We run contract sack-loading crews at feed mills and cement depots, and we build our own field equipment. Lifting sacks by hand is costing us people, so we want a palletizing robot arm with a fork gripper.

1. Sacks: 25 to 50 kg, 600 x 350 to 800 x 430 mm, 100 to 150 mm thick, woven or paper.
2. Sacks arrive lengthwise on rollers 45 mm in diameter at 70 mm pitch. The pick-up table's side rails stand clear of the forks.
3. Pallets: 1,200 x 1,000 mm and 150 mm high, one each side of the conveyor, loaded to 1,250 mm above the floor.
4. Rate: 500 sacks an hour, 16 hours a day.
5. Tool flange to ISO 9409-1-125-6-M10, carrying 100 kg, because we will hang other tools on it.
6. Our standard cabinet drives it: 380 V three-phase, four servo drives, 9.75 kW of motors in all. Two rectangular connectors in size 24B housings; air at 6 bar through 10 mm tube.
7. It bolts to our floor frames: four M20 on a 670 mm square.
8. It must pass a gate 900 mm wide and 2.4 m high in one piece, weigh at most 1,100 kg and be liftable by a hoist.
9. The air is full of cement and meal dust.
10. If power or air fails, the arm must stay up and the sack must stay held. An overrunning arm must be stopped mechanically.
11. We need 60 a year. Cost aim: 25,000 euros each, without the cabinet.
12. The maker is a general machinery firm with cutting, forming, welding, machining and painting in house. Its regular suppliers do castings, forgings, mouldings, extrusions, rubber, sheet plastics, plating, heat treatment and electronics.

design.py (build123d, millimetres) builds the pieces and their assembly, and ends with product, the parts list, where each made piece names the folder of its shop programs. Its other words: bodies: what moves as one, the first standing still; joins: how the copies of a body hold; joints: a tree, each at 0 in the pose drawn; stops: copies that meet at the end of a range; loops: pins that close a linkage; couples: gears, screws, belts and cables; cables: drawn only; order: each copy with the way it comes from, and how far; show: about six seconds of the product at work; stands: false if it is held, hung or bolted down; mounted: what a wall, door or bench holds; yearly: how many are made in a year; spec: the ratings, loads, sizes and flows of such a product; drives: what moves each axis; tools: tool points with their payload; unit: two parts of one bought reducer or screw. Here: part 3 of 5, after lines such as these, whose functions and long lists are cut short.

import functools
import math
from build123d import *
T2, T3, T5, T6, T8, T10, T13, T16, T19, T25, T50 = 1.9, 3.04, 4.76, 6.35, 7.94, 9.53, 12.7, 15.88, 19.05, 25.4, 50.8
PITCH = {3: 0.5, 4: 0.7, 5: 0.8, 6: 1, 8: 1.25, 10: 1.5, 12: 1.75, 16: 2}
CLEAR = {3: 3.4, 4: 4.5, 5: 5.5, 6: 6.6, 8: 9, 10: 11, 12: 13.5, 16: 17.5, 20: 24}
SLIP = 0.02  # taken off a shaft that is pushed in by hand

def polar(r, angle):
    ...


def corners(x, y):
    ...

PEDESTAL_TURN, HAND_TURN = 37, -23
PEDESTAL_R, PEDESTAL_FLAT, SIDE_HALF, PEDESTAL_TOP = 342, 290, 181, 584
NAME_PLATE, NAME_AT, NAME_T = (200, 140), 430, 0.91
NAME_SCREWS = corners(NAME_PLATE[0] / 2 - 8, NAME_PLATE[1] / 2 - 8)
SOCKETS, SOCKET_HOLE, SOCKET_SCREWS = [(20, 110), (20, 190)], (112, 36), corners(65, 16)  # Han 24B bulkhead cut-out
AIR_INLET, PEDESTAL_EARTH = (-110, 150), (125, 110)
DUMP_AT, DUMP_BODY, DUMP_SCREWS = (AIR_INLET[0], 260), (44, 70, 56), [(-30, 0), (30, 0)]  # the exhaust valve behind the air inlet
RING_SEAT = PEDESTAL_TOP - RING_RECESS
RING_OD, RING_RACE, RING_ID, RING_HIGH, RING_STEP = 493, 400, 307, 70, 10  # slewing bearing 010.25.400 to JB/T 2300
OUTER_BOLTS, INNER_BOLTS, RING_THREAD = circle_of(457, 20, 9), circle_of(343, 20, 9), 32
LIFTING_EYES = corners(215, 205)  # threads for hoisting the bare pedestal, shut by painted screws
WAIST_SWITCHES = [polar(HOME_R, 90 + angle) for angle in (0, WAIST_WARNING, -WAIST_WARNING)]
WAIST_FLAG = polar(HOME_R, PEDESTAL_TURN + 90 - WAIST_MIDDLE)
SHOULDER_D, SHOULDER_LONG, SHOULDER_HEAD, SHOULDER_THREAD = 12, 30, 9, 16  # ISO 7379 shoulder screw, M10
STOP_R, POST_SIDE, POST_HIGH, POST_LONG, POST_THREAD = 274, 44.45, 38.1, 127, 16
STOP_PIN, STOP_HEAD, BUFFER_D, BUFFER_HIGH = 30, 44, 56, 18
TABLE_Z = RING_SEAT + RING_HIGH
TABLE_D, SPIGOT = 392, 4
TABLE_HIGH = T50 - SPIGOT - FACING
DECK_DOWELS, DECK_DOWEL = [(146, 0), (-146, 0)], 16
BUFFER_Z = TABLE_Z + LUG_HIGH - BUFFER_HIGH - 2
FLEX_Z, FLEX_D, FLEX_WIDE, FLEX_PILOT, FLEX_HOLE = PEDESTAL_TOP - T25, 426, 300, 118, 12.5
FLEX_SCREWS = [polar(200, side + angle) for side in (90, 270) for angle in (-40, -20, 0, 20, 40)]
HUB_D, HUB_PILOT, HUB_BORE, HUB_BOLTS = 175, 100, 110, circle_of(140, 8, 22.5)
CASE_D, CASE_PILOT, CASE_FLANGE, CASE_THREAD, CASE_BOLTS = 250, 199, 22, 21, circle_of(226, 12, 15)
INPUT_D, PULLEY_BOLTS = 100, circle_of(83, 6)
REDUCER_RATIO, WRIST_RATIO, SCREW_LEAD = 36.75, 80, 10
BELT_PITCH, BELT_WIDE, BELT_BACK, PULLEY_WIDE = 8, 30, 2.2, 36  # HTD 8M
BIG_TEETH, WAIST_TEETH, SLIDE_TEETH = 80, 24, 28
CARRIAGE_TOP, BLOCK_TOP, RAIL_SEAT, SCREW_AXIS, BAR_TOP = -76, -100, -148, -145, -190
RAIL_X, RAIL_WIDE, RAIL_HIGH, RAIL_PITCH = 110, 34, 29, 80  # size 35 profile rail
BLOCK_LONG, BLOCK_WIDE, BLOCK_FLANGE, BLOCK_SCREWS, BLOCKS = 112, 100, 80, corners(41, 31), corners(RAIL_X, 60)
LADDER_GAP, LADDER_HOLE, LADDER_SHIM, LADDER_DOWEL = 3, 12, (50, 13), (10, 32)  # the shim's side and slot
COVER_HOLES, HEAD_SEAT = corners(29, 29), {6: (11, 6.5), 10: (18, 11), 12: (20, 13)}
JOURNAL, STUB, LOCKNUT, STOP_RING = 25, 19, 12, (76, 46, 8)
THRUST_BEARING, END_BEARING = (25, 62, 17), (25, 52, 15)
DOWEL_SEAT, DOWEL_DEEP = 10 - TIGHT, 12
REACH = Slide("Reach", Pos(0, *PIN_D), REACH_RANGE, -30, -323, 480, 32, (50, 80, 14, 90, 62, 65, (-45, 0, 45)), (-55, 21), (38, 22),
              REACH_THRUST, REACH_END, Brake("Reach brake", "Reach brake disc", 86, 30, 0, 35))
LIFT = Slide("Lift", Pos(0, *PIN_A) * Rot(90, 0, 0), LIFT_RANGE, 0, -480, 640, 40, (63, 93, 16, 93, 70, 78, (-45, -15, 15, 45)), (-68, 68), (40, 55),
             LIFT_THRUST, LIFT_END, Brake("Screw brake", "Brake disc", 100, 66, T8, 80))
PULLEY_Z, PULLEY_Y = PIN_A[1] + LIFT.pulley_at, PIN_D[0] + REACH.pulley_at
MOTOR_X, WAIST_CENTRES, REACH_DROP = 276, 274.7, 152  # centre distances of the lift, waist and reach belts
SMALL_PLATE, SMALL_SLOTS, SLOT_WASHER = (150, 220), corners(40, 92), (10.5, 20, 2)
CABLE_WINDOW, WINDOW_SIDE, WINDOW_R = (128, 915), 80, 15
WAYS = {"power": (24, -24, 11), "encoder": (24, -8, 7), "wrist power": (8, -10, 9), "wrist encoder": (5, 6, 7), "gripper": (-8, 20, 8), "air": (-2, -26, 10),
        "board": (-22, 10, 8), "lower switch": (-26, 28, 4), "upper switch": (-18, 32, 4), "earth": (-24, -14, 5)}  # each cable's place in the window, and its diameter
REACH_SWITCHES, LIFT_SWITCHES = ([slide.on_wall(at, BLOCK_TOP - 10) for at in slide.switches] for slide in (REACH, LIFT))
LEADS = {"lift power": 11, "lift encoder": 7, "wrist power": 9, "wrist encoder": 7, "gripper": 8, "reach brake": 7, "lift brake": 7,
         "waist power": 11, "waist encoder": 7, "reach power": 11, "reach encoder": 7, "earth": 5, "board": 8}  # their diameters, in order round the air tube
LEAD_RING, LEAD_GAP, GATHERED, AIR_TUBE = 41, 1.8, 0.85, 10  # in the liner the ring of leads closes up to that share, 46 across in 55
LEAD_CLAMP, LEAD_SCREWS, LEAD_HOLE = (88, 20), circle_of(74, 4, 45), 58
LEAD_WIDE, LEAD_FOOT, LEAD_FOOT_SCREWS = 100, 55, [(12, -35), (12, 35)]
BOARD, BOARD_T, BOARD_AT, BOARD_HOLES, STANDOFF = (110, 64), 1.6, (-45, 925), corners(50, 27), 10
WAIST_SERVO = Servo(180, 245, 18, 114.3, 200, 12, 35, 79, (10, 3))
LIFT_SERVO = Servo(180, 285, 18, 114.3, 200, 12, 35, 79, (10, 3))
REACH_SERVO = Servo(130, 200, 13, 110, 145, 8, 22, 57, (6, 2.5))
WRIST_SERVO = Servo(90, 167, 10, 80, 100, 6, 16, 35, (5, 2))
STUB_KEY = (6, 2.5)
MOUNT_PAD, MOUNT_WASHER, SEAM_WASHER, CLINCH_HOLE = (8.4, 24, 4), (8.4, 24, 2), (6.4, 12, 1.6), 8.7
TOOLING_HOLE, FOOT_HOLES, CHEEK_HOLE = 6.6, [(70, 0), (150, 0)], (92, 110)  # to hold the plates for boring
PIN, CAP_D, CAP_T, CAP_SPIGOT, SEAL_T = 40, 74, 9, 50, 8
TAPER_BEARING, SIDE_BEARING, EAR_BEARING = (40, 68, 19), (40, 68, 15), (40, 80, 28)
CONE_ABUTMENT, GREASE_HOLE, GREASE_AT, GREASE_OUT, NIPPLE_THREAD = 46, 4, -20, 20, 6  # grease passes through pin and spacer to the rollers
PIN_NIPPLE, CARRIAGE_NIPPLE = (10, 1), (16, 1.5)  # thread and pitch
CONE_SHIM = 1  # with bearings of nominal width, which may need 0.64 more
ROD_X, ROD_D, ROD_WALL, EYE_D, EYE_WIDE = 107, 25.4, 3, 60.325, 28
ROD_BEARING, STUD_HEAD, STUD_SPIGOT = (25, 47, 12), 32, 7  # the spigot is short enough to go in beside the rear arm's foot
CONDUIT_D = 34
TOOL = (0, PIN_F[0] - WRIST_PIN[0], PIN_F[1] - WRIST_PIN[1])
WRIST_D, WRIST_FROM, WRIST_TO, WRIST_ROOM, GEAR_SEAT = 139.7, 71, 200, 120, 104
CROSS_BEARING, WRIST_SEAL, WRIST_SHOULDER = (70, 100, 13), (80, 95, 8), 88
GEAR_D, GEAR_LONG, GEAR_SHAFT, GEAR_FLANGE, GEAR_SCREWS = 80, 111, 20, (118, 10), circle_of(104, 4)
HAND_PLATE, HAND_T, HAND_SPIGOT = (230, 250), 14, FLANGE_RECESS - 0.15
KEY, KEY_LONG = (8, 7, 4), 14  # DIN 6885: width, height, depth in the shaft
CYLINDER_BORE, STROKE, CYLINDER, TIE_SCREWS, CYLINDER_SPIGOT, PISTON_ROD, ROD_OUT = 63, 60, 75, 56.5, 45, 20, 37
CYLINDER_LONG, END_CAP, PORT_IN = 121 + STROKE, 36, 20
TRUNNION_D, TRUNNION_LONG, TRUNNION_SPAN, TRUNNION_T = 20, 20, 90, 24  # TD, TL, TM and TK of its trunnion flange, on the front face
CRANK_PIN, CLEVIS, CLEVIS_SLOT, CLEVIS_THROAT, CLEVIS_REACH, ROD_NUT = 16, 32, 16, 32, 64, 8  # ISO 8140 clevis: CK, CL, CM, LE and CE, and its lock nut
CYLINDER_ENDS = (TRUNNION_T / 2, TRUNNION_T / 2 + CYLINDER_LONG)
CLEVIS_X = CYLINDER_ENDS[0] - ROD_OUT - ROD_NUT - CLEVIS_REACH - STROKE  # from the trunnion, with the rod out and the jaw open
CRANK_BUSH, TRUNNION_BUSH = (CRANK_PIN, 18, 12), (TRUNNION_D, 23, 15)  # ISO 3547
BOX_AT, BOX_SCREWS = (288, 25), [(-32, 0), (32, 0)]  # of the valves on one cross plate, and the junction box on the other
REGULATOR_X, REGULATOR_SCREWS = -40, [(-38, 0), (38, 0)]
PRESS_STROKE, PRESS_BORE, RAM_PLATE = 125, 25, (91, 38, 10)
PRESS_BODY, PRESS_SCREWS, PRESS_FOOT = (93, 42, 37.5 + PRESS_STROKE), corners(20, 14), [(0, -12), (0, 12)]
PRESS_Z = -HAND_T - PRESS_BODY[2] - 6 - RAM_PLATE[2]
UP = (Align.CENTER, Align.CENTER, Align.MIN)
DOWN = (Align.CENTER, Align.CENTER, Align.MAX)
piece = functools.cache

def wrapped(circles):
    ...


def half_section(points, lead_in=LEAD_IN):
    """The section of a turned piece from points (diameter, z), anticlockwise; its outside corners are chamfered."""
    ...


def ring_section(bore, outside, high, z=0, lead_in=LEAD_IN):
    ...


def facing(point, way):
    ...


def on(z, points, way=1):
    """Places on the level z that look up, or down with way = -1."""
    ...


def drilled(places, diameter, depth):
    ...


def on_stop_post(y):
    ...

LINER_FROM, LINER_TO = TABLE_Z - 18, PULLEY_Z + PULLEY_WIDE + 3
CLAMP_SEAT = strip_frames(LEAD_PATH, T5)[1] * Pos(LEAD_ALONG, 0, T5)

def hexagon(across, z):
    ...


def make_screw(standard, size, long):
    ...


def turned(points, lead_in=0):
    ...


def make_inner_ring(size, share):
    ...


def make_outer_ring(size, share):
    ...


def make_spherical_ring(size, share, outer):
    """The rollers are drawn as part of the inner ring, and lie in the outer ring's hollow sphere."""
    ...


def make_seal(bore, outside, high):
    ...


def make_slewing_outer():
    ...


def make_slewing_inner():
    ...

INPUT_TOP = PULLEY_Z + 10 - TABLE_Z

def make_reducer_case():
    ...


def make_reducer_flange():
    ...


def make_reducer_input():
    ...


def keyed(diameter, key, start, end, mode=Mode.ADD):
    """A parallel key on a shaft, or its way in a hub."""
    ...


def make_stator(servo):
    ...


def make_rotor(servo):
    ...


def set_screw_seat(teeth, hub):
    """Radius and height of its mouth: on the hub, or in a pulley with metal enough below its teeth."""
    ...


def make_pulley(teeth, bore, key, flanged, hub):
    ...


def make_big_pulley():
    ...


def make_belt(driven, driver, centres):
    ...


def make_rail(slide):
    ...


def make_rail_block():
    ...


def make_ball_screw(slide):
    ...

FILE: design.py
@piece
def make_ball_nut(slide):
    with BuildPart() as part:
        with BuildSketch():
            Circle(slide.flange_d / 2)
            Rectangle(slide.flange_d, slide.flats, mode=Mode.INTERSECT)
        extrude(amount=slide.flange_t)
        Cylinder(slide.nut_d / 2 - SLIP, slide.nut_long - slide.flange_t, align=DOWN)
        drilled(on(slide.flange_t, [(0, 0)]), slide.screw_d + 0.1, slide.nut_long)
        drilled(on(slide.flange_t, slide.nut_screws), CLEAR[8], slide.flange_t)
        drilled(on(slide.flange_t, slide.nut_screws), 13.6, 8.5)
    return part.part


@piece
def make_locknut():
    with BuildPart() as part:
        revolve(ring_section(JOURNAL, 38, LOCKNUT), Axis.Z)
        with PolarLocations(19, 4):
            Box(4, 5, LOCKNUT, align=UP, mode=Mode.SUBTRACT)
    return part.part


def brake_disc(brake, gap):
    hub, disc, top = 32 + 2 * gap, brake.diameter - 30 + 2 * gap, brake.long - 6 + gap
    return [(hub, 2 - gap), (hub, 6 - gap), (disc, 6 - gap), (disc, 12 + gap), (hub, 12 + gap), (hub, top)]


@piece
def make_brake(brake, holes):
    room = brake_disc(brake, 0.3)
    with BuildPart() as part:
        revolve(half_section([(28, 0), (brake.diameter, 0), (brake.diameter, brake.long), (0, brake.long), (0, room[-1][1]), *room[::-1], (28, room[0][1])], 0), Axis.Z)
        drilled(on(brake.long, holes), CLEAR[6], brake.long)
        drilled(on(brake.long, holes), *HEAD_SEAT[6])
    return part.part


@piece
def make_brake_disc(brake):
    disc = brake_disc(brake, 0)
    with BuildPart() as part:
        revolve(half_section([(STUB, disc[0][1]), *disc, (STUB, disc[-1][1])], 0), Axis.Z)
        keyed(STUB, STUB_KEY, 0, brake.long, Mode.SUBTRACT)
    return part.part


GEAR_TOP = GEAR_SEAT + GEAR_LONG


@piece
def make_gear_case():
    flange = GEAR_SEAT + GEAR_FLANGE[1]
    with BuildPart() as part:
        revolve(half_section([(0, GEAR_SEAT - 3), (WRIST_SHOULDER - 0.05, GEAR_SEAT - 3), (WRIST_SHOULDER - 0.05, GEAR_SEAT), (GEAR_FLANGE[0], GEAR_SEAT), (GEAR_FLANGE[0], flange),
                              (GEAR_D, flange), (GEAR_D, GEAR_TOP), (0, GEAR_TOP)]), Axis.Z)
        with BuildSketch(Plane.XY.offset(GEAR_TOP)):
            RectangleRounded(WRIST_SERVO.frame, WRIST_SERVO.frame, 6)
        extrude(amount=-14)
        revolve(half_section([(0, 90), (25.1, 90), (25.1, 119.9), (62, 119.9), (62, 165.1), (44.1, 165.1), (44.1, 175.05), (36.1, 175.05), (36.1, GEAR_TOP - 5), (WRIST_SERVO.pilot + 0.05, GEAR_TOP - 5),
                              (WRIST_SERVO.pilot + 0.05, GEAR_TOP), (0, GEAR_TOP)], 0), Axis.Z, mode=Mode.SUBTRACT)
        drilled(on(flange, GEAR_SCREWS), CLEAR[6], GEAR_FLANGE[1])
        drilled(on(GEAR_TOP, WRIST_SERVO.holes), 6, 14)
    return part.part


@piece
def make_gear_output():
    with BuildPart() as part:
        revolve(half_section([(0, 54), (GEAR_SHAFT, 54), (GEAR_SHAFT, 94), (25, 94), (25, 120), (60, 120), (60, 165), (0, 165)], 0), Axis.Z)
        keyed(GEAR_SHAFT, STUB_KEY, 56, 84)
    return part.part


@piece
def make_gear_input():
    bottom = GEAR_TOP - WRIST_SERVO.shaft_long
    with BuildPart() as part:
        revolve(half_section([(0, 165.1), (44, 165.1), (44, 175), (36, 175), (36, GEAR_TOP - 6), (WRIST_SERVO.shaft, GEAR_TOP - 6), (WRIST_SERVO.shaft, bottom), (0, bottom)], 0), Axis.Z)
        keyed(WRIST_SERVO.shaft, WRIST_SERVO.key, bottom, GEAR_TOP, Mode.SUBTRACT)
    return part.part


@piece
def make_nipple(size):
    with BuildPart() as part:
        extrude(hexagon(size + 1, 0), 3)
        Cylinder(size / 2, NIPPLE_THREAD, align=DOWN)
        with Locations((0, 0, 3)):
            Cone(1, size / 2 - 1.5, 2, align=DOWN, mode=Mode.SUBTRACT)
    return part.part


def lead_seats():
    """Where each lead lies in the clamps; in the reducer's tube the ring closes up."""
    seats, run, girth = {"air": (0, 0)}, 0, sum(LEADS.values()) + LEAD_GAP * len(LEADS)
    for name, diameter in LEADS.items():
        seats[name] = polar(LEAD_RING / 2, 360 * (run + diameter / 2) / girth)
        run += diameter + LEAD_GAP
    return seats


SEATS = lead_seats()


@piece
def make_lead_clamp():
    with BuildPart() as part:
        Cylinder(LEAD_CLAMP[0] / 2, LEAD_CLAMP[1], align=UP)
        for name, seat in SEATS.items():
            drilled(on(LEAD_CLAMP[1], [seat]), LEADS.get(name, AIR_TUBE), LEAD_CLAMP[1])
        drilled(on(LEAD_CLAMP[1], LEAD_SCREWS), CLEAR[5], LEAD_CLAMP[1])
    return part.part


CLIP_BORE, CLIP_T, CLIP_REACH = 17, 1, 27


@piece
def make_p_clip():
    with BuildPart() as part:
        extrude(wrapped([(0, 0, 6), (CLIP_REACH - 4, 0, 6)]), CLIP_T)
        with Locations((CLIP_REACH, 0, CLIP_BORE / 2 + 2)):
            Cylinder(CLIP_BORE / 2 + 2.5, 14, rotation=(90, 0, 0))
            Cylinder(CLIP_BORE / 2, 14, rotation=(90, 0, 0), mode=Mode.SUBTRACT)
        drilled(on(CLIP_T, [(0, 0)]), CLEAR[6], CLIP_T)
    return part.part


DUMP_IN, DUMP_OUT, DUMP_PLUG = (0, -DUMP_BODY[1] / 2, 44), (0, 0, DUMP_BODY[2]), (0, DUMP_BODY[1] / 2 + 20, 42)


@piece
def make_dump_valve():
    with BuildPart() as part:
        Box(*DUMP_BODY, align=UP)
        Box(76, 24, 6, align=UP)
        with Locations((0, DUMP_BODY[1] / 2, 8)):  # coil
            Box(30, 40, DUMP_PLUG[2] - 8, align=(Align.CENTER, Align.MIN, Align.MIN))
        with Locations(facing((0, DUMP_IN[1], 16), (0, -1, 0))):  # silencer
            Cylinder(10, 30, align=UP)
        drilled(on(6, DUMP_SCREWS), CLEAR[5], 6)
    return part.part


@piece
def make_bleed_valve():
    with BuildPart() as part:
        extrude(hexagon(13, 0), 14)
        Cylinder(5, NIPPLE_THREAD, align=DOWN)
        with Locations((0, 0, 14)):
            Cylinder(8, 10, align=UP)
    return part.part


SWITCH_LONG, SWITCH_NUT, SOCKET_BACK = 75, 4, T13 + 16


@piece
def make_switch():
    return turned([(0, 0), (12, 0), (12, SWITCH_LONG), (0, SWITCH_LONG)], 0.5)


@piece
def make_switch_nut():
    with BuildPart() as part:
        extrude(hexagon(17, 0), SWITCH_NUT)
        drilled(on(SWITCH_NUT, [(0, 0)]), 12, SWITCH_NUT)
    return part.part


@piece
def make_socket():
    with BuildPart() as part:
        with BuildSketch():
            RectangleRounded(140, 43, 4)
        extrude(amount=5)
        with BuildSketch():
            RectangleRounded(118, 43, 5)
        extrude(amount=29)
        with BuildSketch(Plane.XY.offset(29)):
            RectangleRounded(108, 33, 3)
        extrude(amount=-10, mode=Mode.SUBTRACT)
        Box(104, 30, SOCKET_BACK, align=DOWN)
        drilled(on(5, SOCKET_SCREWS), CLEAR[4], 5)
    return part.part


@piece
def make_air_inlet():
    with BuildPart() as part:
        revolve(ring_section(8, 16, 40, -T13 - 8), Axis.Z)
        extrude(hexagon(22, 0), 7)
        drilled(on(7, [(0, 0)]), 8, 7)
    return part.part


@piece
def make_standoff():
    with BuildPart() as part:
        extrude(hexagon(5.5, 0), STANDOFF)
        Cylinder(1.5, 6, align=DOWN)
        drilled(on(STANDOFF, [(0, 0)]), 3, 7)
    return part.part


@piece
def make_board_screw():
    with BuildPart() as part:
        revolve(half_section([(0, -6), (3, -6), (3, 0), (5.5, 0), (5.5, 3), (0, 3)], 0), Axis.Z)
        extrude(hexagon(2.5, 3), -1.5, mode=Mode.SUBTRACT)
    return part.part


@piece
def make_ring(bore, outside, high):
    return turned([(bore, 0), (outside, 0), (outside, high), (bore, high)])


@piece
def make_cable_entry():
    with BuildPart() as part:
        for lip, high in ((0.4, -T13), (4, 2)):
            with BuildSketch():
                RectangleRounded(WINDOW_SIDE + 2 * lip, WINDOW_SIDE + 2 * lip, WINDOW_R + lip)
            extrude(amount=high)
        for across, up, diameter in WAYS.values():
            drilled(on(2, [(across, up)]), diameter, T13 + 2)
    return part.part


@piece
def make_grommet():
    return turned([(4, -T16), (TOOLING_HOLE + 0.4, -T16), (TOOLING_HOLE + 0.4, 0), (10, 0), (10, 2), (4, 2)])


LUG_T, LUG_END, LUG_AXIS = 1, 22, 3.5


@piece
def make_earth_lug():
    with BuildPart() as part:
        extrude(wrapped([(0, 0, 6), (12, 0, 2.5)]), LUG_T)
        with Locations((0, 0, LUG_AXIS)):
            along_x(2 * LUG_AXIS - 0.2, 10, LUG_END)
        drilled(on(LUG_T, [(0, 0)]), 6.4, LUG_T)
    return part.part


@piece
def make_clinch_nut():
    return turned([(6, -0.9), (CLINCH_HOLE, -0.9), (CLINCH_HOLE, 0), (11, 0), (11, 4), (6, 4)])


@piece
def make_shoulder_screw():
    tip = -SHOULDER_LONG - SHOULDER_THREAD
    with BuildPart() as part:
        revolve(half_section([(0, tip), (10, tip), (10, -SHOULDER_LONG), (SHOULDER_D - SLIP, -SHOULDER_LONG), (SHOULDER_D - SLIP, 0), (18, 0), (18, SHOULDER_HEAD), (0, SHOULDER_HEAD)]), Axis.Z)
        extrude(hexagon(6, SHOULDER_HEAD), -5, mode=Mode.SUBTRACT)
    return part.part


TIE_REACH = (ROD_D + CONDUIT_D) / 2 + 0.5


@piece
def make_cable_tie():
    with BuildPart() as part:
        for grow, mode in ((1.2, Mode.ADD), (0, Mode.SUBTRACT)):
            extrude(wrapped([(0, 0, ROD_D / 2 + grow), (TIE_REACH, 0, CONDUIT_D / 2 + 0.5 + grow)]), 3.8, both=True, mode=mode)
        with Locations((TIE_REACH + CONDUIT_D / 2 + 1, 0, 0)):
            Box(6, 9, 10, align=(Align.MIN, Align.CENTER, Align.CENTER))
        with Locations((TIE_REACH + CONDUIT_D / 2 + 4, 0, 0)):  # the cut tail
            Box(1.2, 22, 7.6, align=(Align.CENTER, Align.MIN, Align.CENTER))
    return part.part


@piece
def make_round_tie(bore):
    with BuildPart() as part:
        revolve(ring_section(bore, bore + 2.4, 4.8, -2.4, 0), Axis.Z)
        with Locations((bore / 2 + 0.5, 0, 0)):
            Box(5, 7, 8, align=(Align.MIN, Align.CENTER, Align.CENTER))
            Box(14, 1.2, 4.8, align=(Align.MIN, Align.CENTER, Align.CENTER))  # the cut tail
    return part.part


HOLDER_AXIS = 36


@piece
def make_conduit_holder():
    with BuildPart() as part:
        extrude(Plane.XZ * wrapped([(-20, 0, 0), (20, 0, 0), (0, HOLDER_AXIS, CONDUIT_D / 2 + 5)]), 10, both=True)
        drilled([facing((0, 10, HOLDER_AXIS), (0, 1, 0))], CONDUIT_D + 1, 20)
        drilled(on(70, [(0, 0)]), 11, 62)
        drilled(on(8, [(0, 0)]), CLEAR[6], 8)
    return part.part


@piece
def make_t_nut():
    with BuildPart() as part:
        with BuildSketch(Plane.YZ):
            Polygon((-7, 0), (-7, -3.5), (-4.4, -7), (4.4, -7), (7, -3.5), (7, 0), align=None)
        extrude(amount=10, both=True)
        drilled(on(0, [(0, 0)]), 8, 7)
    return part.part


@piece
def make_key():
    with BuildPart() as part:
        Box(KEY[1], KEY[0], KEY_LONG, align=(Align.MIN, Align.CENTER, Align.MAX))
    return part.part


@piece
def make_dowel(diameter, long):
    return turned([(0, 0), (diameter, 0), (diameter, long), (0, long)], diameter / 10)


@piece
def make_pull_dowel(diameter, long):
    return turned([(0, 0), (diameter, 0), (diameter, long), (5, long), (5, long - 16), (0, long - 16)], diameter / 10)


@piece
def make_ladder_shim():
    side, slot = LADDER_SHIM
    with BuildPart() as part:
        with BuildSketch():
            RectangleRounded(side, side, 3)
            with Locations((0, -side / 2)):
                SlotCenterToCenter(side, slot, rotation=90, mode=Mode.SUBTRACT)
        extrude(amount=LADDER_GAP)
    return part.part


PISTON_LONG, REED = 30, (110, -CYLINDER / 2, 12)
PISTON_X, ROD_END = CYLINDER_ENDS[0] + (CYLINDER_LONG - STROKE - PISTON_LONG) / 2, CLEVIS_X + CLEVIS_REACH
CAP_SCREWS = [facing((CYLINDER_ENDS[1] - END_CAP, y, z), (1, 0, 0)) for y, z in corners(TIE_SCREWS / 2, TIE_SCREWS / 2)]
CYLINDER_PORTS = [Pos(x, 0, CYLINDER / 2) * Rot(0, 0, angle) for x, angle in ((CYLINDER_ENDS[0] + PORT_IN, -90), (CYLINDER_ENDS[1] - PORT_IN, 200))]
TUBE_SOCKET = (28, 0, 18)  # of a speed control, from its port
CLIP = (12, 23, 1.3)  # DIN 6799: groove, outside, thickness


def along_x(diameter, start, end, mode=Mode.ADD):
    with Locations(facing((start, 0, 0), (1, 0, 0))):
        Cylinder(diameter / 2, end - start, align=UP, mode=mode)


def cylinder_length(start, end, side, corner):
    with BuildSketch(Plane.YZ.offset(start)) as sketch:
        RectangleRounded(side, side, corner)
    return sketch.sketch, end - start


def speed_control(port):
    """A swivelling elbow for 8 tube, with its needle's lock nut and knob."""
    with BuildPart(mode=Mode.PRIVATE) as control:
        extrude(hexagon(19, 0), 7)
        Cylinder(9.5, 28, align=UP)
        extrude(hexagon(11, 28), 3)
        revolve(half_section([(0, 31), (5, 31), (5, 35), (11, 35), (11, 41), (0, 41)]), Axis.Z)
        with Locations((0, 0, TUBE_SOCKET[2])):
            along_x(14, 0, TUBE_SOCKET[0])
    add(port * control.part)


@piece
def make_cylinder():
    front, back = CYLINDER_ENDS
    with BuildPart() as part:
        extrude(*cylinder_length(front, back - END_CAP, CYLINDER - 4, 8))
        with BuildSketch(Plane.YZ.offset(front)):  # the barrel's slots for switches
            with PolarLocations(CYLINDER / 2 - 2, 4), Locations((0, REED[2]), (0, -REED[2])):
                Rectangle(6, 5)
        extrude(amount=back - front, mode=Mode.SUBTRACT)
        extrude(*cylinder_length(front, front + END_CAP, CYLINDER, 4))
        Box(TRUNNION_T, TRUNNION_SPAN, CYLINDER)
        Cylinder(TRUNNION_D / 2 - SLIP, TRUNNION_SPAN + 2 * TRUNNION_LONG, rotation=(90, 0, 0))
        along_x(CYLINDER_SPIGOT, front - 29, front)
        speed_control(CYLINDER_PORTS[0])
        drilled(CAP_SCREWS, 8, 15)
        with Locations((REED[0] + 15, REED[1], REED[2])):
            Box(30, 6, 6)
        along_x(CYLINDER_BORE, PISTON_X, PISTON_X + PISTON_LONG + STROKE, Mode.SUBTRACT)
        along_x(PISTON_ROD + 0.06, front - ROD_OUT, PISTON_X, Mode.SUBTRACT)
    return part.part


@piece
def make_cylinder_cap():
    back = CYLINDER_ENDS[1]
    with BuildPart() as part:
        extrude(*cylinder_length(back - END_CAP, back, CYLINDER, 4))
        speed_control(CYLINDER_PORTS[1])
        with Locations(*CAP_SCREWS):
            Cylinder(4, 12, align=DOWN)
        drilled([place * Pos(0, 0, END_CAP) for place in CAP_SCREWS], 10, 10)
        along_x(CYLINDER_SPIGOT, back, back + 4)
    return part.part


@piece
def make_piston():
    nose, neck = 19, 20
    with BuildPart() as part:
        with Locations((CLEVIS_X - nose, 0, 0)):
            Box(nose + CLEVIS_REACH - neck, CLEVIS, CLEVIS, align=(Align.MIN, Align.CENTER, Align.CENTER))
            chamfer(part.edges().filter_by(Axis.Y).group_by(Axis.X)[0], 8)
            Box(nose + CLEVIS_THROAT, CLEVIS_SLOT, CLEVIS, align=(Align.MIN, Align.CENTER, Align.CENTER), mode=Mode.SUBTRACT)
        drilled([facing((CLEVIS_X, CLEVIS / 2, 0), (0, 1, 0))], CRANK_PIN, CLEVIS)
        along_x(26, ROD_END - neck, ROD_END)
        extrude(Plane.YZ * hexagon(24, ROD_END), ROD_NUT)
        along_x(PISTON_ROD, ROD_END, PISTON_X)
        along_x(CYLINDER_BORE - 0.06, PISTON_X, PISTON_X + PISTON_LONG)
    return part.part


@piece
def make_clevis_pin():
    shank, groove = CRANK_PIN - SLIP, -CLEVIS - CLIP[2] - 0.05
    return turned([(0, groove - 3), (shank, groove - 3), (shank, groove), (CLIP[0], groove), (CLIP[0], -CLEVIS), (shank, -CLEVIS), (shank, 0), (21, 0), (21, 3), (0, 3)], 0.3)


@piece
def make_e_clip():
    groove, outside, thickness = CLIP
    with BuildPart() as part:
        with BuildSketch():
            Circle(outside / 2)
            Circle(groove / 2, mode=Mode.SUBTRACT)
            Rectangle(outside, 0.85 * groove, align=(Align.MIN, Align.CENTER), mode=Mode.SUBTRACT)
        extrude(amount=thickness)
    return part.part


PRESS_LOW, PRESS_NOSE, PRESS_PISTON = -HAND_T - PRESS_BODY[2], 16, 12
PRESS_GUIDES, PRESS_PORTS = [(-32, 0), (32, 0)], [(0, -PRESS_BODY[1] / 2, -HAND_T - 22), (0, -PRESS_BODY[1] / 2, PRESS_LOW + 18)]


@piece
def make_press_cylinder():
    with BuildPart() as part:
        with Locations((0, 0, -HAND_T)):
            Box(*PRESS_BODY, align=DOWN)
        drilled(on(PRESS_LOW, PRESS_GUIDES, -1), 16.06, PRESS_BODY[2] - 2)
        drilled(on(PRESS_LOW, [(0, 0)], -1), 12.06, PRESS_NOSE)
        drilled(on(PRESS_LOW + PRESS_NOSE, [(0, 0)], -1), PRESS_BORE, PRESS_STROKE + PRESS_PISTON)
        drilled(on(-HAND_T, PRESS_SCREWS), 6, 17)
    return part.part


@piece
def make_press_ram():
    raised = PRESS_LOW + PRESS_NOSE + PRESS_STROKE
    with BuildPart() as part:
        with Locations((0, 0, PRESS_Z)):
            Box(*RAM_PLATE, align=UP)
            Cylinder(6, raised - PRESS_Z, align=UP)
        with Locations(*on(PRESS_Z, PRESS_GUIDES)):
            Cylinder(8, -HAND_T - 4 - PRESS_Z, align=UP)
        with Locations((0, 0, raised)):
            Cylinder(PRESS_BORE / 2 - 0.03, PRESS_PISTON, align=UP)
        drilled(on(PRESS_Z, PRESS_FOOT, -1), 6, RAM_PLATE[2])
    return part.part


VALVES, AIR_ELBOW, JUNCTION = (110, 44, 45), (76, 12, 30), (84, 34, 22)

AIR_PORT, FITTING_HIGH, UNION = Pos(*AIR_ELBOW), 26, (AIR_TUBE, 17, 40)
BLEED_PORT = facing((0, VALVES[1] / 2, 11), (0, 1, 0))


@piece
def make_valves():
    with BuildPart() as part:
        Box(*VALVES, align=UP)
        with Locations((0, -7.5, 18), (0, 7.5, 18)):
            Box(VALVES[0], 1, VALVES[2], align=UP, mode=Mode.SUBTRACT)
        with Locations((*AIR_ELBOW[:2], 0)):
            Box(36, 18, 16, align=(Align.MAX, Align.CENTER, Align.MIN))
            Cylinder(9, AIR_ELBOW[2], align=UP)
        drilled(on(VALVES[2], BOX_SCREWS), CLEAR[5], VALVES[2])
        drilled([BLEED_PORT, AIR_PORT], 10, NIPPLE_THREAD + 3)
    return part.part


@piece
def make_air_fitting():
    with BuildPart() as part:
        extrude(hexagon(17, 0), 8)
        Cylinder(5, NIPPLE_THREAD, align=DOWN)
        Cylinder(8, FITTING_HIGH, align=UP)
        drilled(on(FITTING_HIGH, [(0, 0)]), 6.5, FITTING_HIGH + NIPPLE_THREAD)
    return part.part


@piece
def make_junction():
    with BuildPart() as part:
        Box(*JUNCTION, align=UP)
        with Locations(*on(JUNCTION[2], corners(14, 8))):
            Cylinder(5, 8, align=UP)
        drilled(on(JUNCTION[2], BOX_SCREWS), CLEAR[5], JUNCTION[2])
    return part.part


REGULATOR_PORT = (26, 7, 22)


@piece
def make_regulator():
    """On its bracket, with y up and z away from the beam."""
    _, level, axis = REGULATOR_PORT
    with BuildPart() as part:
        Box(98, 26, 2, align=UP)
        with Locations((0, level, axis)):
            Box(40, 44, 40)
            Cylinder(7, 2 * REGULATOR_PORT[0], rotation=(0, 90, 0))
            Cylinder(6, 30, align=UP)
        with Locations(facing((0, level + 22, axis), (0, 1, 0))):  # ring and knob
            Cylinder(17, 6, align=UP)
            Cylinder(13, 24, align=UP)
        with Locations((0, level, axis + 28)):  # gauge
            Cylinder(20, 14, align=UP)
        drilled(on(2, REGULATOR_SCREWS), CLEAR[8], 2)
    return part.part


# ---------------------------------------------------------------- pieces: material, finish
BLUE, ORANGE, GREY, RED, WHITE = "#0b6aa5 paint", "#dd7416 paint", "#5c6166 paint", "#c5301c paint", "#f1eeea plastic"
S235, S355, C45, ALLOY, ALU, STAINLESS = "mild steel S235", "structural steel S355", "steel C45", "alloy steel 42CrMo4", "aluminium 6061-T6", "stainless steel 304"
BLACK, ZINC = "blackened steel", "zinc steel"
MADE = {
    (S235, BLUE): ["Base plate", "Pedestal front", "Pedestal back", "Pedestal bow", "Pedestal cover", "Top plate"],
    (S355, BLUE): ["Stop post"],
    (S235, GREY): ["Deck", "Frame wall", "Far wall", "Reach bed", "Lift bed", "Thrust bar", "Lift thrust bar", "End bar", "Motor shelf", "Gusset", "Motor lug",
                   "Reach carriage", "Lift carriage", "Carriage ear", "Locating ear", "Rod post", "Pad post", "Carriage web"],
    (S355, GREY): ["Turntable"],
    (S235, ZINC): ["Large motor plate", "Small motor plate", "Bearing cover", "Ear cover", "Lead bracket", "Front strap", "Rear strap"],
    (C45, BLACK): ["Reducer hub", "Thrust block", "Lift thrust block", "End block", "Lift end block", "Reach nut housing", "Lift nut housing", "Bearing clamp", "Cone spacer"],
    (S355, ORANGE): ["Pivot boss", "Front arm box", "Rear arm box", "Front arm cheek", "Rear arm cheek", "Rear arm foot", "Link plate", "Forearm side",
                     "Forearm front", "Forearm back", "Elbow bracket", "Bracket hub", "Levelling rod", "Rod eye", "Wrist housing",
                     "Near wrist cheek", "Far wrist cheek", "Wrist stud", "Wrist stop post", "Arm stop", "Link stop", "Front end plate", "Rear end plate", "Front fork web", "Rear fork web"],
    (C45, ORANGE): ["Pivot cap", "Pivot sleeve", "Keeper sleeve", "Pin lid", "Stud lid"],
    (S235, ORANGE): ["Switch bracket"],
    (ALLOY, ORANGE): ["Pivot pin", "Elbow pin"],
    (ALLOY, BLACK): ["Carriage pin", "Rod stud"],
    (C45, ZINC): ["Output hub", "Wrist retainer", "Lever lid", "Rod spacer", "Hub spacer", "Ear spacer", "Lever spacer"],
    (S355, ZINC): ["Jaw shaft", "Jaw crank", "Flex plate", "Stop pin", "Wrist stop pin"],
    (S355, RED): ["Jaw lever"],
    (ALU, "aluminium"): ["Gripper plate", "Shaft hanger", "Cross plate", "Trunnion hanger", "Valve cover"],
    ("aluminium 6063-T6", "aluminium"): ["Gripper beam"],
    (STAINLESS, "stainless steel"): ["Finger", "Rack bar", "Press bar"],
    ("brass C260", "brass"): ["Name plate"],
    ("rubber NBR", "black rubber"): ["Stop ring", "Stop pad", "Press pad"],
    ("PA6", WHITE): ["Tube liner"],
    ("ABS", WHITE): ["Near shell", "Far shell"],
    ("FR4", "green plastic"): ["Sensor board"],
}
PIECES, SHAPES, PLACES, BODIES, JOINS = {}, {}, {}, {"base": []}, []
for (material, finish), names in MADE.items():
    for name in names:
        folder = name.lower().replace(" ", "_")
        PIECES[name], SHAPES[name] = {"folder": folder, "material": material, "finish": finish}, globals()["make_" + folder]


def buy(name, sold_as, maker, *sizes, **facts):
    PIECES[name], SHAPES[name] = {"bought": sold_as, **facts}, functools.partial(maker, *sizes)
    return name


def threads(places, size, depth, male=False, pitch=None):
    return [{"male": male, "d": size, "pitch": pitch or PITCH[size], "from": tuple(p.position), "to": tuple((p * Pos(0, 0, -depth)).position)} for p in places]


def screw(size, long, standard="ISO4762"):
    kind = {"ISO4762": "Cap screw", "ISO7380": "Button screw", "ISO10642": "Countersunk screw", "ISO4026": "Set screw"}[standard]
    finish = ORANGE if (standard, long) == ("ISO10642", 30) else ZINC if standard != "ISO4762" else BLACK  # the arm's end screws are painted with it
    return buy(f"{kind} M{size}x{long}", f"{standard} M{size}x{long}", make_screw, standard, size, long, finish=finish)


for name, sold_as, size, share, grams in (("32008", "tapered roller bearing 32008 X, 40 x 68 x 19", TAPER_BEARING, 0.4, 270), ("6008", "ball bearing 6008-2RS, 40 x 68 x 15", SIDE_BEARING, 0.4, 190),
                                          ("7305", "angular contact ball bearing 7305 B-2RS, 25 x 62 x 17", THRUST_BEARING, 0.42, 230), ("6205", "BEARING 6205", END_BEARING, 0.32, 130),
                                          ("6005", "BEARING 6005", ROD_BEARING, 0.32, 80), ("RB7013", "crossed roller bearing RB7013, 70 x 100 x 13", CROSS_BEARING, 0.42, 350)):
    buy(f"Inner ring {name}", sold_as, make_inner_ring, size, share, material="steel", grams=round(0.4 * grams))
    buy(f"Outer ring {name}", sold_as, make_outer_ring, size, share, material="steel", grams=round(0.6 * grams))
for name, outer, grams in (("Inner", False, 330), ("Outer", True, 240)):
    buy(f"{name} ring 2208", "sealed spherical roller bearing BS2-2208-2RS, 40 x 80 x 28, C0 90 kN", make_spherical_ring, EAR_BEARING, 0.75, outer, material="steel", grams=grams)
for name, sold_as, servo, grams in (("Waist", "3 kW 2000 rpm 14.3 N m", WAIST_SERVO, 22000), ("Reach", "2 kW 2000 rpm 9.55 N m", REACH_SERVO, 10500),
                                    ("Lift", "4 kW 2000 rpm 19.1 N m", LIFT_SERVO, 27000), ("Wrist", "0.75 kW 3000 rpm 2.39 N m", WRIST_SERVO, 3900)):
    sold_as = f"AC servo motor 380 V {sold_as}, frame {servo.frame}, with thermal protector, 24 V brake and multi-turn absolute encoder"
    buy(f"{name} stator", sold_as, make_stator, servo, finish="black paint", material="aluminium", grams=0.75 * grams)
    buy(f"{name} rotor", sold_as, make_rotor, servo, finish="steel", material="steel", grams=0.25 * grams)
for slide, screw_grams, nut_grams in ((REACH, 2600, 850), (LIFT, 5700, 1400)):
    sold_as, thread = f"ball screw {slide.screw_d} x {SCREW_LEAD} with flanged nut, wipers and grease nipple, ends machined and keyed", on(slide.locknut_at, [(0, 0)])
    buy(f"{slide.name} screw", sold_as, make_ball_screw, slide, material="steel", grams=screw_grams, threads=threads(thread, JOURNAL, LOCKNUT + 1, True, 1.5))
    buy(f"{slide.name} nut", sold_as, make_ball_nut, slide, material="steel", grams=nut_grams)
    buy(f"{slide.name} rail", f"profile rail HGR35 x {slide.rail_long}", make_rail, slide, material="steel", grams=6.3 * slide.rail_long)
for slide, torque, watts, grams in ((REACH, 12, 20, 1150), (LIFT, 32, 30, 3200)):
    sold_as = f"spring-applied brake 24 V {watts} W, {torque} N m, with incremental encoder"
    buy(slide.brake.body, sold_as, make_brake, slide.brake, tuple(slide.far.cover_holes), material="steel", finish=BLACK, grams=0.85 * grams)
    buy(slide.brake.disc, sold_as, make_brake_disc, slide.brake, material="steel", grams=0.15 * grams)
# The motors' pulleys have no flanges, so that they slide into their belts.
PULLEYS = {"Waist pulley": (WAIST_TEETH, WAIST_SERVO.shaft, WAIST_SERVO.key, False, (56, 12)), "Lift pulley": (SLIDE_TEETH, LIFT_SERVO.shaft, LIFT_SERVO.key, False, (56, 12)),
           "Reach pulley": (SLIDE_TEETH, REACH_SERVO.shaft, REACH_SERVO.key, False, None), "Screw pulley": (SLIDE_TEETH, STUB, STUB_KEY, True, None)}
for name, (teeth, bore, key, flanged, hub) in PULLEYS.items():
    radius, z = set_screw_seat(teeth, hub)
    buy(name, f"timing pulley HTD {teeth}-8M-30 {'with' if flanged else 'without'} flanges, bore {bore} with keyway", make_pulley, *PULLEYS[name], material="steel", finish=BLACK,
        threads=threads([facing((radius, 0, z), (1, 0, 0))], 6, radius - bore / 2 - key[1]))
buy("Big pulley", f"timing pulley HTD {BIG_TEETH}-8M-30, bored for a flange", make_big_pulley, material="steel", finish=BLACK)
for name, long, *sizes in (("Waist", 984, BIG_TEETH, WAIST_TEETH, WAIST_CENTRES), ("Lift", 776, SLIDE_TEETH, SLIDE_TEETH, MOTOR_X), ("Reach", 528, SLIDE_TEETH, SLIDE_TEETH, REACH_DROP)):
    buy(f"{name} belt", f"timing belt HTD {long}-8M-30", make_belt, *sizes, material="rubber", finish="black rubber", grams=0.17 * long)
SLEWING = "slewing bearing 010.25.400, four-point ball, sealed, 20 holes a ring: the outer tapped M16, the inner plain"
CYCLOID = f"hollow cycloidal reducer RV-120C, {REDUCER_RATIO}:1, 1176 N m, with input sleeve and cable tube"
PLANETARY = f"planetary gearbox size 80, three stages, {WRIST_RATIO}:1, 120 N m, round output flange"
AIR_CYLINDER = f"air cylinder ISO 15552, {CYLINDER_BORE} x {STROKE}, cushioned, with front trunnion flange, ISO 8140 rod clevis, speed controls and reed switch"
GUIDED = f"guided air cylinder {PRESS_BORE} x {PRESS_STROKE}, with bumpers and speed controls"
buy("Slewing outer ring", SLEWING, make_slewing_outer, material="steel", finish="#c9c6bd paint", grams=23000, threads=threads(on(0, OUTER_BOLTS, -1), 16, RING_THREAD))
buy("Slewing inner ring", SLEWING, make_slewing_inner, material="steel", finish="steel", grams=23000)
buy("Reducer case", CYCLOID, make_reducer_case, material="steel", finish=BLACK, grams=11000)
buy("Reducer flange", CYCLOID, make_reducer_flange, material="steel", grams=9400, threads=threads(on(0, HUB_BOLTS, -1), 12, 32))
buy("Reducer input", CYCLOID, make_reducer_input, material="steel", grams=1600, threads=threads(on(INPUT_TOP, PULLEY_BOLTS), 6, 18))
buy("Gear case", PLANETARY, make_gear_case, material="steel", finish="black paint", grams=2100, threads=threads(on(GEAR_TOP, WRIST_SERVO.holes), 6, 14))
buy("Gear output", PLANETARY, make_gear_output, material="steel", grams=800)
buy("Gear input", PLANETARY, make_gear_input, material="steel", grams=200)
buy("Rail block", "linear guide block HGW35CC, with end seals and grease nipple", make_rail_block, material="steel", grams=1560, threads=threads(on(BLOCK_TOP - RAIL_SEAT, BLOCK_SCREWS), 10, 18))
buy("Locknut", "precision locknut M25x1.5", make_locknut, material="steel", finish=BLACK, threads=threads(on(LOCKNUT, [(0, 0)]), JOURNAL, LOCKNUT, pitch=1.5))
buy("Pivot seal", "radial shaft seal 50 x 68 x 8, NBR", make_seal, CAP_SPIGOT - SLIP, TAPER_BEARING[1], SEAL_T, material="rubber NBR", finish="black rubber", grams=25)
buy("Wrist seal", "radial shaft seal 80 x 95 x 8, NBR", make_seal, *WRIST_SEAL, material="rubber NBR", finish="black rubber", grams=35)
buy("Waist buffer", f"polyurethane sleeve {STOP_HEAD - 1} x {BUFFER_D} x {BUFFER_HIGH}", make_ring, STOP_HEAD - 1, BUFFER_D, BUFFER_HIGH, material="TPU", finish="#8c8573 plastic", grams=20)
for name, (size, pitch) in (("Grease nipple", PIN_NIPPLE), ("Large grease nipple", CARRIAGE_NIPPLE)):
    buy(name, f"flush grease nipple DIN 3405 A, M{size}x{pitch}", make_nipple, size, material="steel", finish=ZINC, threads=threads([Location()], size, NIPPLE_THREAD, True, pitch))
buy("Proximity switch", "inductive proximity switch M12x1, 24 V PNP", make_switch, material="brass", finish="chrome", grams=40, threads=threads(on(SWITCH_LONG, [(0, 0)]), 12, SWITCH_LONG, True, 1))
buy("Switch nut", "sensor nut M12x1, 17 across flats", make_switch_nut, material="brass", finish="chrome", threads=threads(on(SWITCH_NUT, [(0, 0)]), 12, SWITCH_NUT, pitch=1))
PIECES["Frame wall"]["threads"] = threads(on(T13, REACH_SWITCHES), 12, T13, pitch=1)
PIECES["Far wall"]["threads"] = threads(on(T13, [(-y, z) for y, z in LIFT_SWITCHES]), 12, T13, pitch=1)
buy("Power socket", "heavy-duty connector Han 24B, keyed, bulkhead housing, 500 V 40 A modules", make_socket, material="aluminium", finish="grey paint", grams=380)
buy("Signal socket", "heavy-duty connector Han 24B, keyed, bulkhead housing, 72 signal contacts", make_socket, material="aluminium", finish="grey paint", grams=340)
buy("Air inlet", "bulkhead push-in fitting M16x1.5 for 10 tube", make_air_inlet, material="brass", grams=45, threads=threads([Location()], 16, T13 + 8, True, 1.5))
buy("Dump valve", "safety exhaust valve 3/2, 24 V 4 W, spring return, monitored, with silencer and fittings for 10 tube", make_dump_valve, material="aluminium", finish="black paint", grams=450)
buy("Standoff", "hexagon standoff M3 x 10, male and female", make_standoff, material="brass", threads=threads([Location()], 3, 6, True) + threads(on(STANDOFF, [(0, 0)]), 3, 7))
buy("Cap screw M3x6", "ISO4762 M3x6", make_board_screw)
buy("Blanking screw", "ISO4762 M16x25", make_screw, "ISO4762", 16, 25, finish=BLUE)
buy("Mount pad", "rubber washer 8.4 x 24 x 4, self-adhesive", make_ring, *MOUNT_PAD, material="rubber", finish="black rubber")
buy("Mount washer", "large washer DIN 9021, 8.4 x 24 x 2", make_ring, *MOUNT_WASHER, material="steel", finish=ZINC)
buy("Seam washer", "ISO7089 M6", make_ring, *SEAM_WASHER)
buy("Slot washer", "ISO7089 M10", make_ring, *SLOT_WASHER)
buy("Clinch nut", "CLINCH M6", make_clinch_nut)
buy("Cable entry", "split rubber grommet plate 80 x 80 that grips ten cables", make_cable_entry, material="rubber", finish="black rubber")
buy("Lead clamp", "split cable clamp 88 x 20 with a rubber insert that grips fourteen cables", make_lead_clamp, material="PA6", finish="black plastic", grams=120)
buy("P clip", f"cushioned P-clip DIN 3016, {CLIP_BORE} x 12, for M6", make_p_clip, material="steel", finish="black rubber", grams=12)
buy("Grommet", "rubber sleeve grommet for a 4 lead", make_grommet, material="rubber", finish="black rubber")
buy("Earth lug", "serrated earth ring terminal M6, 2.5 to 6 mm2", make_earth_lug, material="copper", finish="steel")
buy("Cable tie", "cable tie 7.6 x 250", make_cable_tie, material="PA6", finish="white plastic", flexible=True)
buy("Conduit tie", "cable tie 4.8 x 160", make_round_tie, CONDUIT_D, material="PA6", finish="white plastic")
buy("Lead tie", "cable tie 4.8 x 120", make_round_tie, 16, material="PA6", finish="white plastic")
buy("Conduit holder", "conduit holder NW29", make_conduit_holder, material="PA6", finish="black plastic")
buy("T nut", "slot nut M8 for slot 8", make_t_nut, material="steel", finish=ZINC, threads=threads([Location()], 8, 7))
buy("Lever key", "parallel key DIN 6885 B 8 x 7 x 14", make_key, material="steel")
buy("Dowel", "ISO2338 10x24", make_dowel, 10, 2 * DOWEL_DEEP)
buy("Deck dowel", "ISO2338 16x32", make_dowel, DECK_DOWEL, 2 * DECK_DOWEL)
buy("Ladder dowel", "dowel ISO 8735 with pulling thread, {} m6 x {}".format(*LADDER_DOWEL), make_pull_dowel, *LADDER_DOWEL, material="steel")
buy("Ladder shim", "slotted machinery shims 50 x 50, stainless, a pack made up to the gap: 1 to 5 in steps of 0.05", make_ladder_shim, material=STAINLESS)
buy("Cone shim", f"bearing shims {PIN} x {CONE_ABUTMENT}, a pack made up to 0.8 to 1.8 in steps of 0.02", make_ring, PIN + 0.2, CONE_ABUTMENT, CONE_SHIM, material="steel")
buy("Shoulder screw", f"shoulder screw ISO 7379, {SHOULDER_D} x {SHOULDER_LONG}, M10", make_shoulder_screw, material="steel", finish=BLACK,
    threads=threads(on(-SHOULDER_LONG, [(0, 0)]), 10, SHOULDER_THREAD, True))
buy("Clevis pin", f"headed pin {CRANK_PIN} for an ISO 8140 clevis, grooved for its clip", make_clevis_pin, material="steel", finish=ZINC)
buy("Clevis clip", f"DIN6799 {CLIP[0]}", make_e_clip)
for name, (pin, outside, long) in (("Crank bush", CRANK_BUSH), ("Trunnion bush", TRUNNION_BUSH)):
    buy(name, f"wrapped plain bush {pin} x {outside} x {long}, PTFE lined", make_ring, pin + 0.04, outside, long, material="bronze")
buy("Jaw cylinder", AIR_CYLINDER, make_cylinder, material="aluminium", finish="aluminium", grams=2100, threads=threads(CAP_SCREWS, 8, 15))
buy("Cylinder cap", AIR_CYLINDER, make_cylinder_cap, material="aluminium", finish="black paint", grams=450, threads=threads(CAP_SCREWS, 8, 12, True))
buy("Jaw piston", AIR_CYLINDER, make_piston, material="steel", finish="chrome", grams=900)
buy("Press cylinder", GUIDED, make_press_cylinder, material="aluminium", finish="aluminium", grams=1350, threads=threads(on(-HAND_T, PRESS_SCREWS), 6, 17))
buy("Press ram", GUIDED, make_press_ram, material="steel", finish="chrome", grams=950, threads=threads(on(PRESS_Z, PRESS_FOOT, -1), 6, RAM_PLATE[2]))
buy("Valve block", "manifold with three bistable 5/2 solenoid valves, 24 V 1.5 W, silencers and a non-return valve at its inlet", make_valves, material="aluminium", finish="#2f4a3a plastic", grams=620,
    threads=threads([BLEED_PORT, AIR_PORT], 10, NIPPLE_THREAD + 3, pitch=1))
buy("Air fitting", "straight push-in fitting M10x1 for 10 tube", make_air_fitting, material="brass", finish="brass", threads=threads([Location()], 10, NIPPLE_THREAD, True, 1))
buy("Tube union", "push-in union for 10 tube, where the gripper's air line is parted", make_ring, *UNION, material="PA6", finish="white plastic")
buy("Bleed valve", "lockable hand bleed valve M10x1", make_bleed_valve, material="brass", finish="brass", grams=30, threads=threads([Location()], 10, NIPPLE_THREAD, True, 1))
buy("Regulator", "air pressure regulator G1/4 with backflow bypass, locking knob, gauge and bracket, 0.5 to 6 bar", make_regulator, material="aluminium", finish="black paint", grams=260)
buy("Junction box", "sensor and valve distribution box, 24 V", make_junction, material="PA6", finish="black plastic", grams=110)

# ---------------------------------------------------------------- putting it together
# Welds are MAG fillets, and TIG on the stainless racks. The screws of waist, slides, arm and gripper go in with medium threadlocker;
# those of the shell have a nylon patch, since threadlocker crazes ABS.
PEDESTAL = Rot(0, 0, PEDESTAL_TURN)
WRIST = Pos(*TOOL)
HAND = WRIST * Rot(0, 0, HAND_TURN)
ABOVE, BELOW, NEAR, FAR, AHEAD = (0, 0, 1), (0, 0, -1), (1, 0, 0), (-1, 0, 0), (0, -1, 0)


def turn(place, way):
    """A direction of a place, in the product's frame."""
    return tuple(round(v, 5) for v in (place * Pos(*way)).position - place.position)


def sideways(x, at=(0, 0), angle=0):
    """For a plate that stands along the arm from x to the near side, with its own x at the angle."""
    return Plane((x, *at), x_dir=(0, *polar(1, angle)), z_dir=NEAR).location


def far_side(x, at=(0, 0), angle=0):
    """The same for a plate that faces the far side."""
    return Plane((-x, *at), x_dir=(0, *polar(1, angle)), z_dir=FAR).location


def axial(at, side, x=0):
    return facing((side * x, *at), (side, 0, 0))


def copy(name, body, place):
    PLACES.setdefault(name, []).append(place)
    BODIES.setdefault(body, []).append(f"{name}-{len(PLACES[name])}")
    return BODIES[body][-1]


class Steps:
    """An order of assembly. Each call places copies and notes the way they come from: their own +z unless it is given."""

    def __init__(self, body, name=None):
        self.body, self.name, self.steps = body, name, []

    def step(self, names, way, travel):
        self.steps.append({"put": names, "from": way, "travel": travel} if self.steps else {"put": names})

    def threaded_in(self, name, places, path, body):
        self.steps.append({"put": [copy(name, body, place) for place in places], "path": path})

    def put(self, name, place, way=None, travel=300, body=None, **joins):
        new = copy(name, body or self.body, place)
        self.step([new], way or turn(place, ABOVE), travel)
        JOINS.extend([new, other, how] for how, others in joins.items() for other in others)
        return new

    def many(self, name, places, way=None, travel=120, body=None):
        ways = {}
        for place in places:
            ways.setdefault(way or turn(place, ABOVE), []).append(copy(name, body or self.body, place))
        for each, names in ways.items():
            self.step(names, each, travel)
        return sum(ways.values(), [])

    def unit(self, parts, place, way=None, travel=300):
        names = [copy(name, body, place) for name, body in parts]
        self.step(names, way or turn(place, ABOVE), travel)
        return names

    def bearing(self, size, place, seat, shaft_body, travel=120):
        """Pressed into the seat; without one it floats."""
        outer, inner = self.unit([(f"Outer ring {size}", self.body), (f"Inner ring {size}", shaft_body)], place, travel=travel)
        JOINS.extend([[outer, seat, "press"]] if seat else [])
        return inner

    def laid(self, name, place, how):
        new = copy(name, self.body, place)
        self.steps.append({"put": [new], "in_place": how})
        return new

    def group(self, other, way=None, travel=600, **route):
        self.steps.append({"group": other.name, "steps": other.steps})
        self.steps.append({"put": ["@" + other.name], **(route or {"from": way, "travel": travel})})


def within(place, places):
    return [place * p for p in places]


def fit_switch(steps, face, nut_at):
    """A proximity switch whose face looks down the place's -z, locked by a nut at that height."""
    steps.put("Proximity switch", face, travel=120)
    steps.put("Switch nut", face * Pos(0, 0, nut_at), travel=100)


def fit_earth_lugs(steps, places):
    steps.many("Earth lug", places)
    steps.many(screw(6, 12), [place * Pos(0, 0, LUG_T) for place in places])


def fit_pedestal(steps):
    base = steps.put("Base plate", PEDESTAL)
    back, front = (PEDESTAL * Rot(0, 0, angle) * sideways(PEDESTAL_FLAT - T13, (0, T19)) for angle in (0, 180))
    walls = [steps.put(name, place, ABOVE, 700, weld=[base]) for name, place in (("Pedestal back", back), ("Pedestal front", front))]
    walls += [steps.put("Pedestal bow", bow, ABOVE, 700, weld=[base, *walls]) for bow in BOWS]
    top = steps.put("Top plate", PEDESTAL * Pos(0, 0, PEDESTAL_TOP - T25), weld=walls)
    steps.many("Blanking screw", within(PEDESTAL, on(PEDESTAL_TOP, LIFTING_EYES)))
    post, stop = PEDESTAL * Pos(-STOP_R, 0, PEDESTAL_TOP), Steps("base", "stop pin with buffer")
    steps.put("Stop post", post, weld=[top])
    pin = stop.put("Stop pin", post)
    stop.put("Waist buffer", post * Pos(0, 0, BUFFER_Z - PEDESTAL_TOP), travel=40, press=[pin])
    steps.group(stop, ABOVE, 100)
    steps.put(screw(8, 12, "ISO4026"), post * on_stop_post((STOP_PIN - 3 * SLIP) / 2 + 12), travel=80)
    steps.put("Name plate", front * Pos(0, NAME_AT, T13))
    steps.many(screw(4, 8, "ISO7380"), within(front * Pos(0, NAME_AT, T13), on(NAME_T, NAME_SCREWS)))
    for name, at in zip(("Power socket", "Signal socket"), SOCKETS):
        steps.put(name, back * Pos(*at, T13))
        steps.many(screw(4, 12), within(back * Pos(*at, T13), on(5, SOCKET_SCREWS)))
    steps.put("Air inlet", back * Pos(*AIR_INLET, T13))
    through_a_hatch = [turn(PEDESTAL, (-PEDESTAL_FLAT, 0, 0)), turn(PEDESTAL, (0, 600, 0))]
    steps.threaded_in("Earth lug", [PEDESTAL_LUG], through_a_hatch, "base")
    steps.threaded_in(screw(6, 12), [PEDESTAL_LUG * Pos(0, 0, LUG_T)], through_a_hatch, "base")
    steps.threaded_in("Dump valve", [DUMP_PLACE], through_a_hatch, "base")
    steps.threaded_in(screw(5, 16), within(DUMP_PLACE, on(6, DUMP_SCREWS)), through_a_hatch, "base")


def lead_bracket(body, name, clamp, clock=0):
    steps = Steps(body, name)
    steps.put("Lead bracket", clamp * CLAMP_SEAT.inverse())
    steps.put("Lead clamp", clamp * Rot(0, 0, clock))
    steps.many(screw(5, 25), within(clamp, on(LEAD_CLAMP[1], LEAD_SCREWS)))
    return steps


def on_lead_foot(clamp):
    return within(clamp * CLAMP_SEAT.inverse(), on(T5, LEAD_FOOT_SCREWS))


def from_hatch(rise, aside=0):
    """The way of what comes in through a hatch and goes up, or down, to its place."""
    return [(0, 0, -rise)] + [turn(PEDESTAL, (aside, 0, 0))] * bool(aside) + [turn(PEDESTAL, (0, -800, 0))]


def fit_waist(steps):
    seat, table, flex = PEDESTAL * Pos(0, 0, RING_SEAT), Pos(0, 0, TABLE_Z), PEDESTAL * Pos(0, 0, FLEX_Z)
    turning = Steps("turret", "turntable with slewing bearing")
    disc = turning.put("Turntable", table)
    turning.put("Shoulder screw", table * on(-SPIGOT - SHOULDER_LONG, [WAIST_FLAG], -1)[0])
    for place in within(table, on(TABLE_HIGH - DECK_DOWEL, DECK_DOWELS)):
        turning.put("Deck dowel", place, travel=60, press=[disc])
    turning.step([copy("Slewing outer ring", "base", seat), copy("Slewing inner ring", "turret", Pos(0, 0, RING_SEAT))], BELOW, 300)
    turning.many(screw(16, 90), on(RING_SEAT + RING_STEP, INNER_BOLTS, -1))
    steps.group(turning, ABOVE)
    for side in (1, -1):
        steps.threaded_in(screw(16, 50), within(PEDESTAL, on(FLEX_Z, [p for p in OUTER_BOLTS if side * p[0] > 0], -1)), from_hatch(250, -110 * side), "base")
    plate = Steps("base", "flex plate with switches")
    plate.put("Flex plate", flex)
    for face, at in zip(WAIST_FACES, WAIST_SWITCHES):
        fit_switch(plate, face, HOME_Z - FLEX_Z + T3)
        plate.put("Switch nut", flex * Pos(*at, 0), travel=100)
    steps.group(plate, path=from_hatch(200))
    # These screws are tightened last of all, after a swing of the turntable has let the plate settle on the bearing's axis.
    steps.threaded_in("Slot washer", within(flex, on(-T3, FLEX_SCREWS, -1)), from_hatch(250), "base")
    steps.threaded_in(screw(10, 25), within(flex, on(-T3 - SLOT_WASHER[2], FLEX_SCREWS, -1)), from_hatch(250), "base")
    steps.put("Reducer hub", flex)
    steps.body, reducer = "turret", [copy("Reducer case", "turret", table), copy("Reducer flange", "base", PEDESTAL * table), copy("Reducer input", "waist input", table)]
    steps.step(reducer, ABOVE, 300)
    steps.many(screw(10, 40), within(table, on(TABLE_HIGH + CASE_FLANGE, CASE_BOLTS)))
    steps.threaded_in(screw(12, 120), within(flex, on(-T3, HUB_BOLTS, -1)), from_hatch(250), "base")
    steps.put("Tube liner", Pos(0, 0, LINER_FROM), body="base", glue=[reducer[1]])
    steps.put("Big pulley", Pos(0, 0, PULLEY_Z), body="waist input")
    steps.many(screw(6, 25), on(PULLEY_Z + PULLEY_WIDE - 14, PULLEY_BOLTS), body="waist input")
    steps.group(lead_bracket("base", "lower lead clamp", LOWER_CLAMP, LOWER_CLOCK), path=from_hatch(-80))
    steps.threaded_in(screw(8, 20), on_lead_foot(LOWER_CLAMP), from_hatch(-300), "base")


def bed_places(slide):
    return [slide.place * Pos(side * RAIL_X, slide.rail_middle, BAR_TOP) * Rot(0, 0, 90 - 90 * side) for side in (1, -1)]
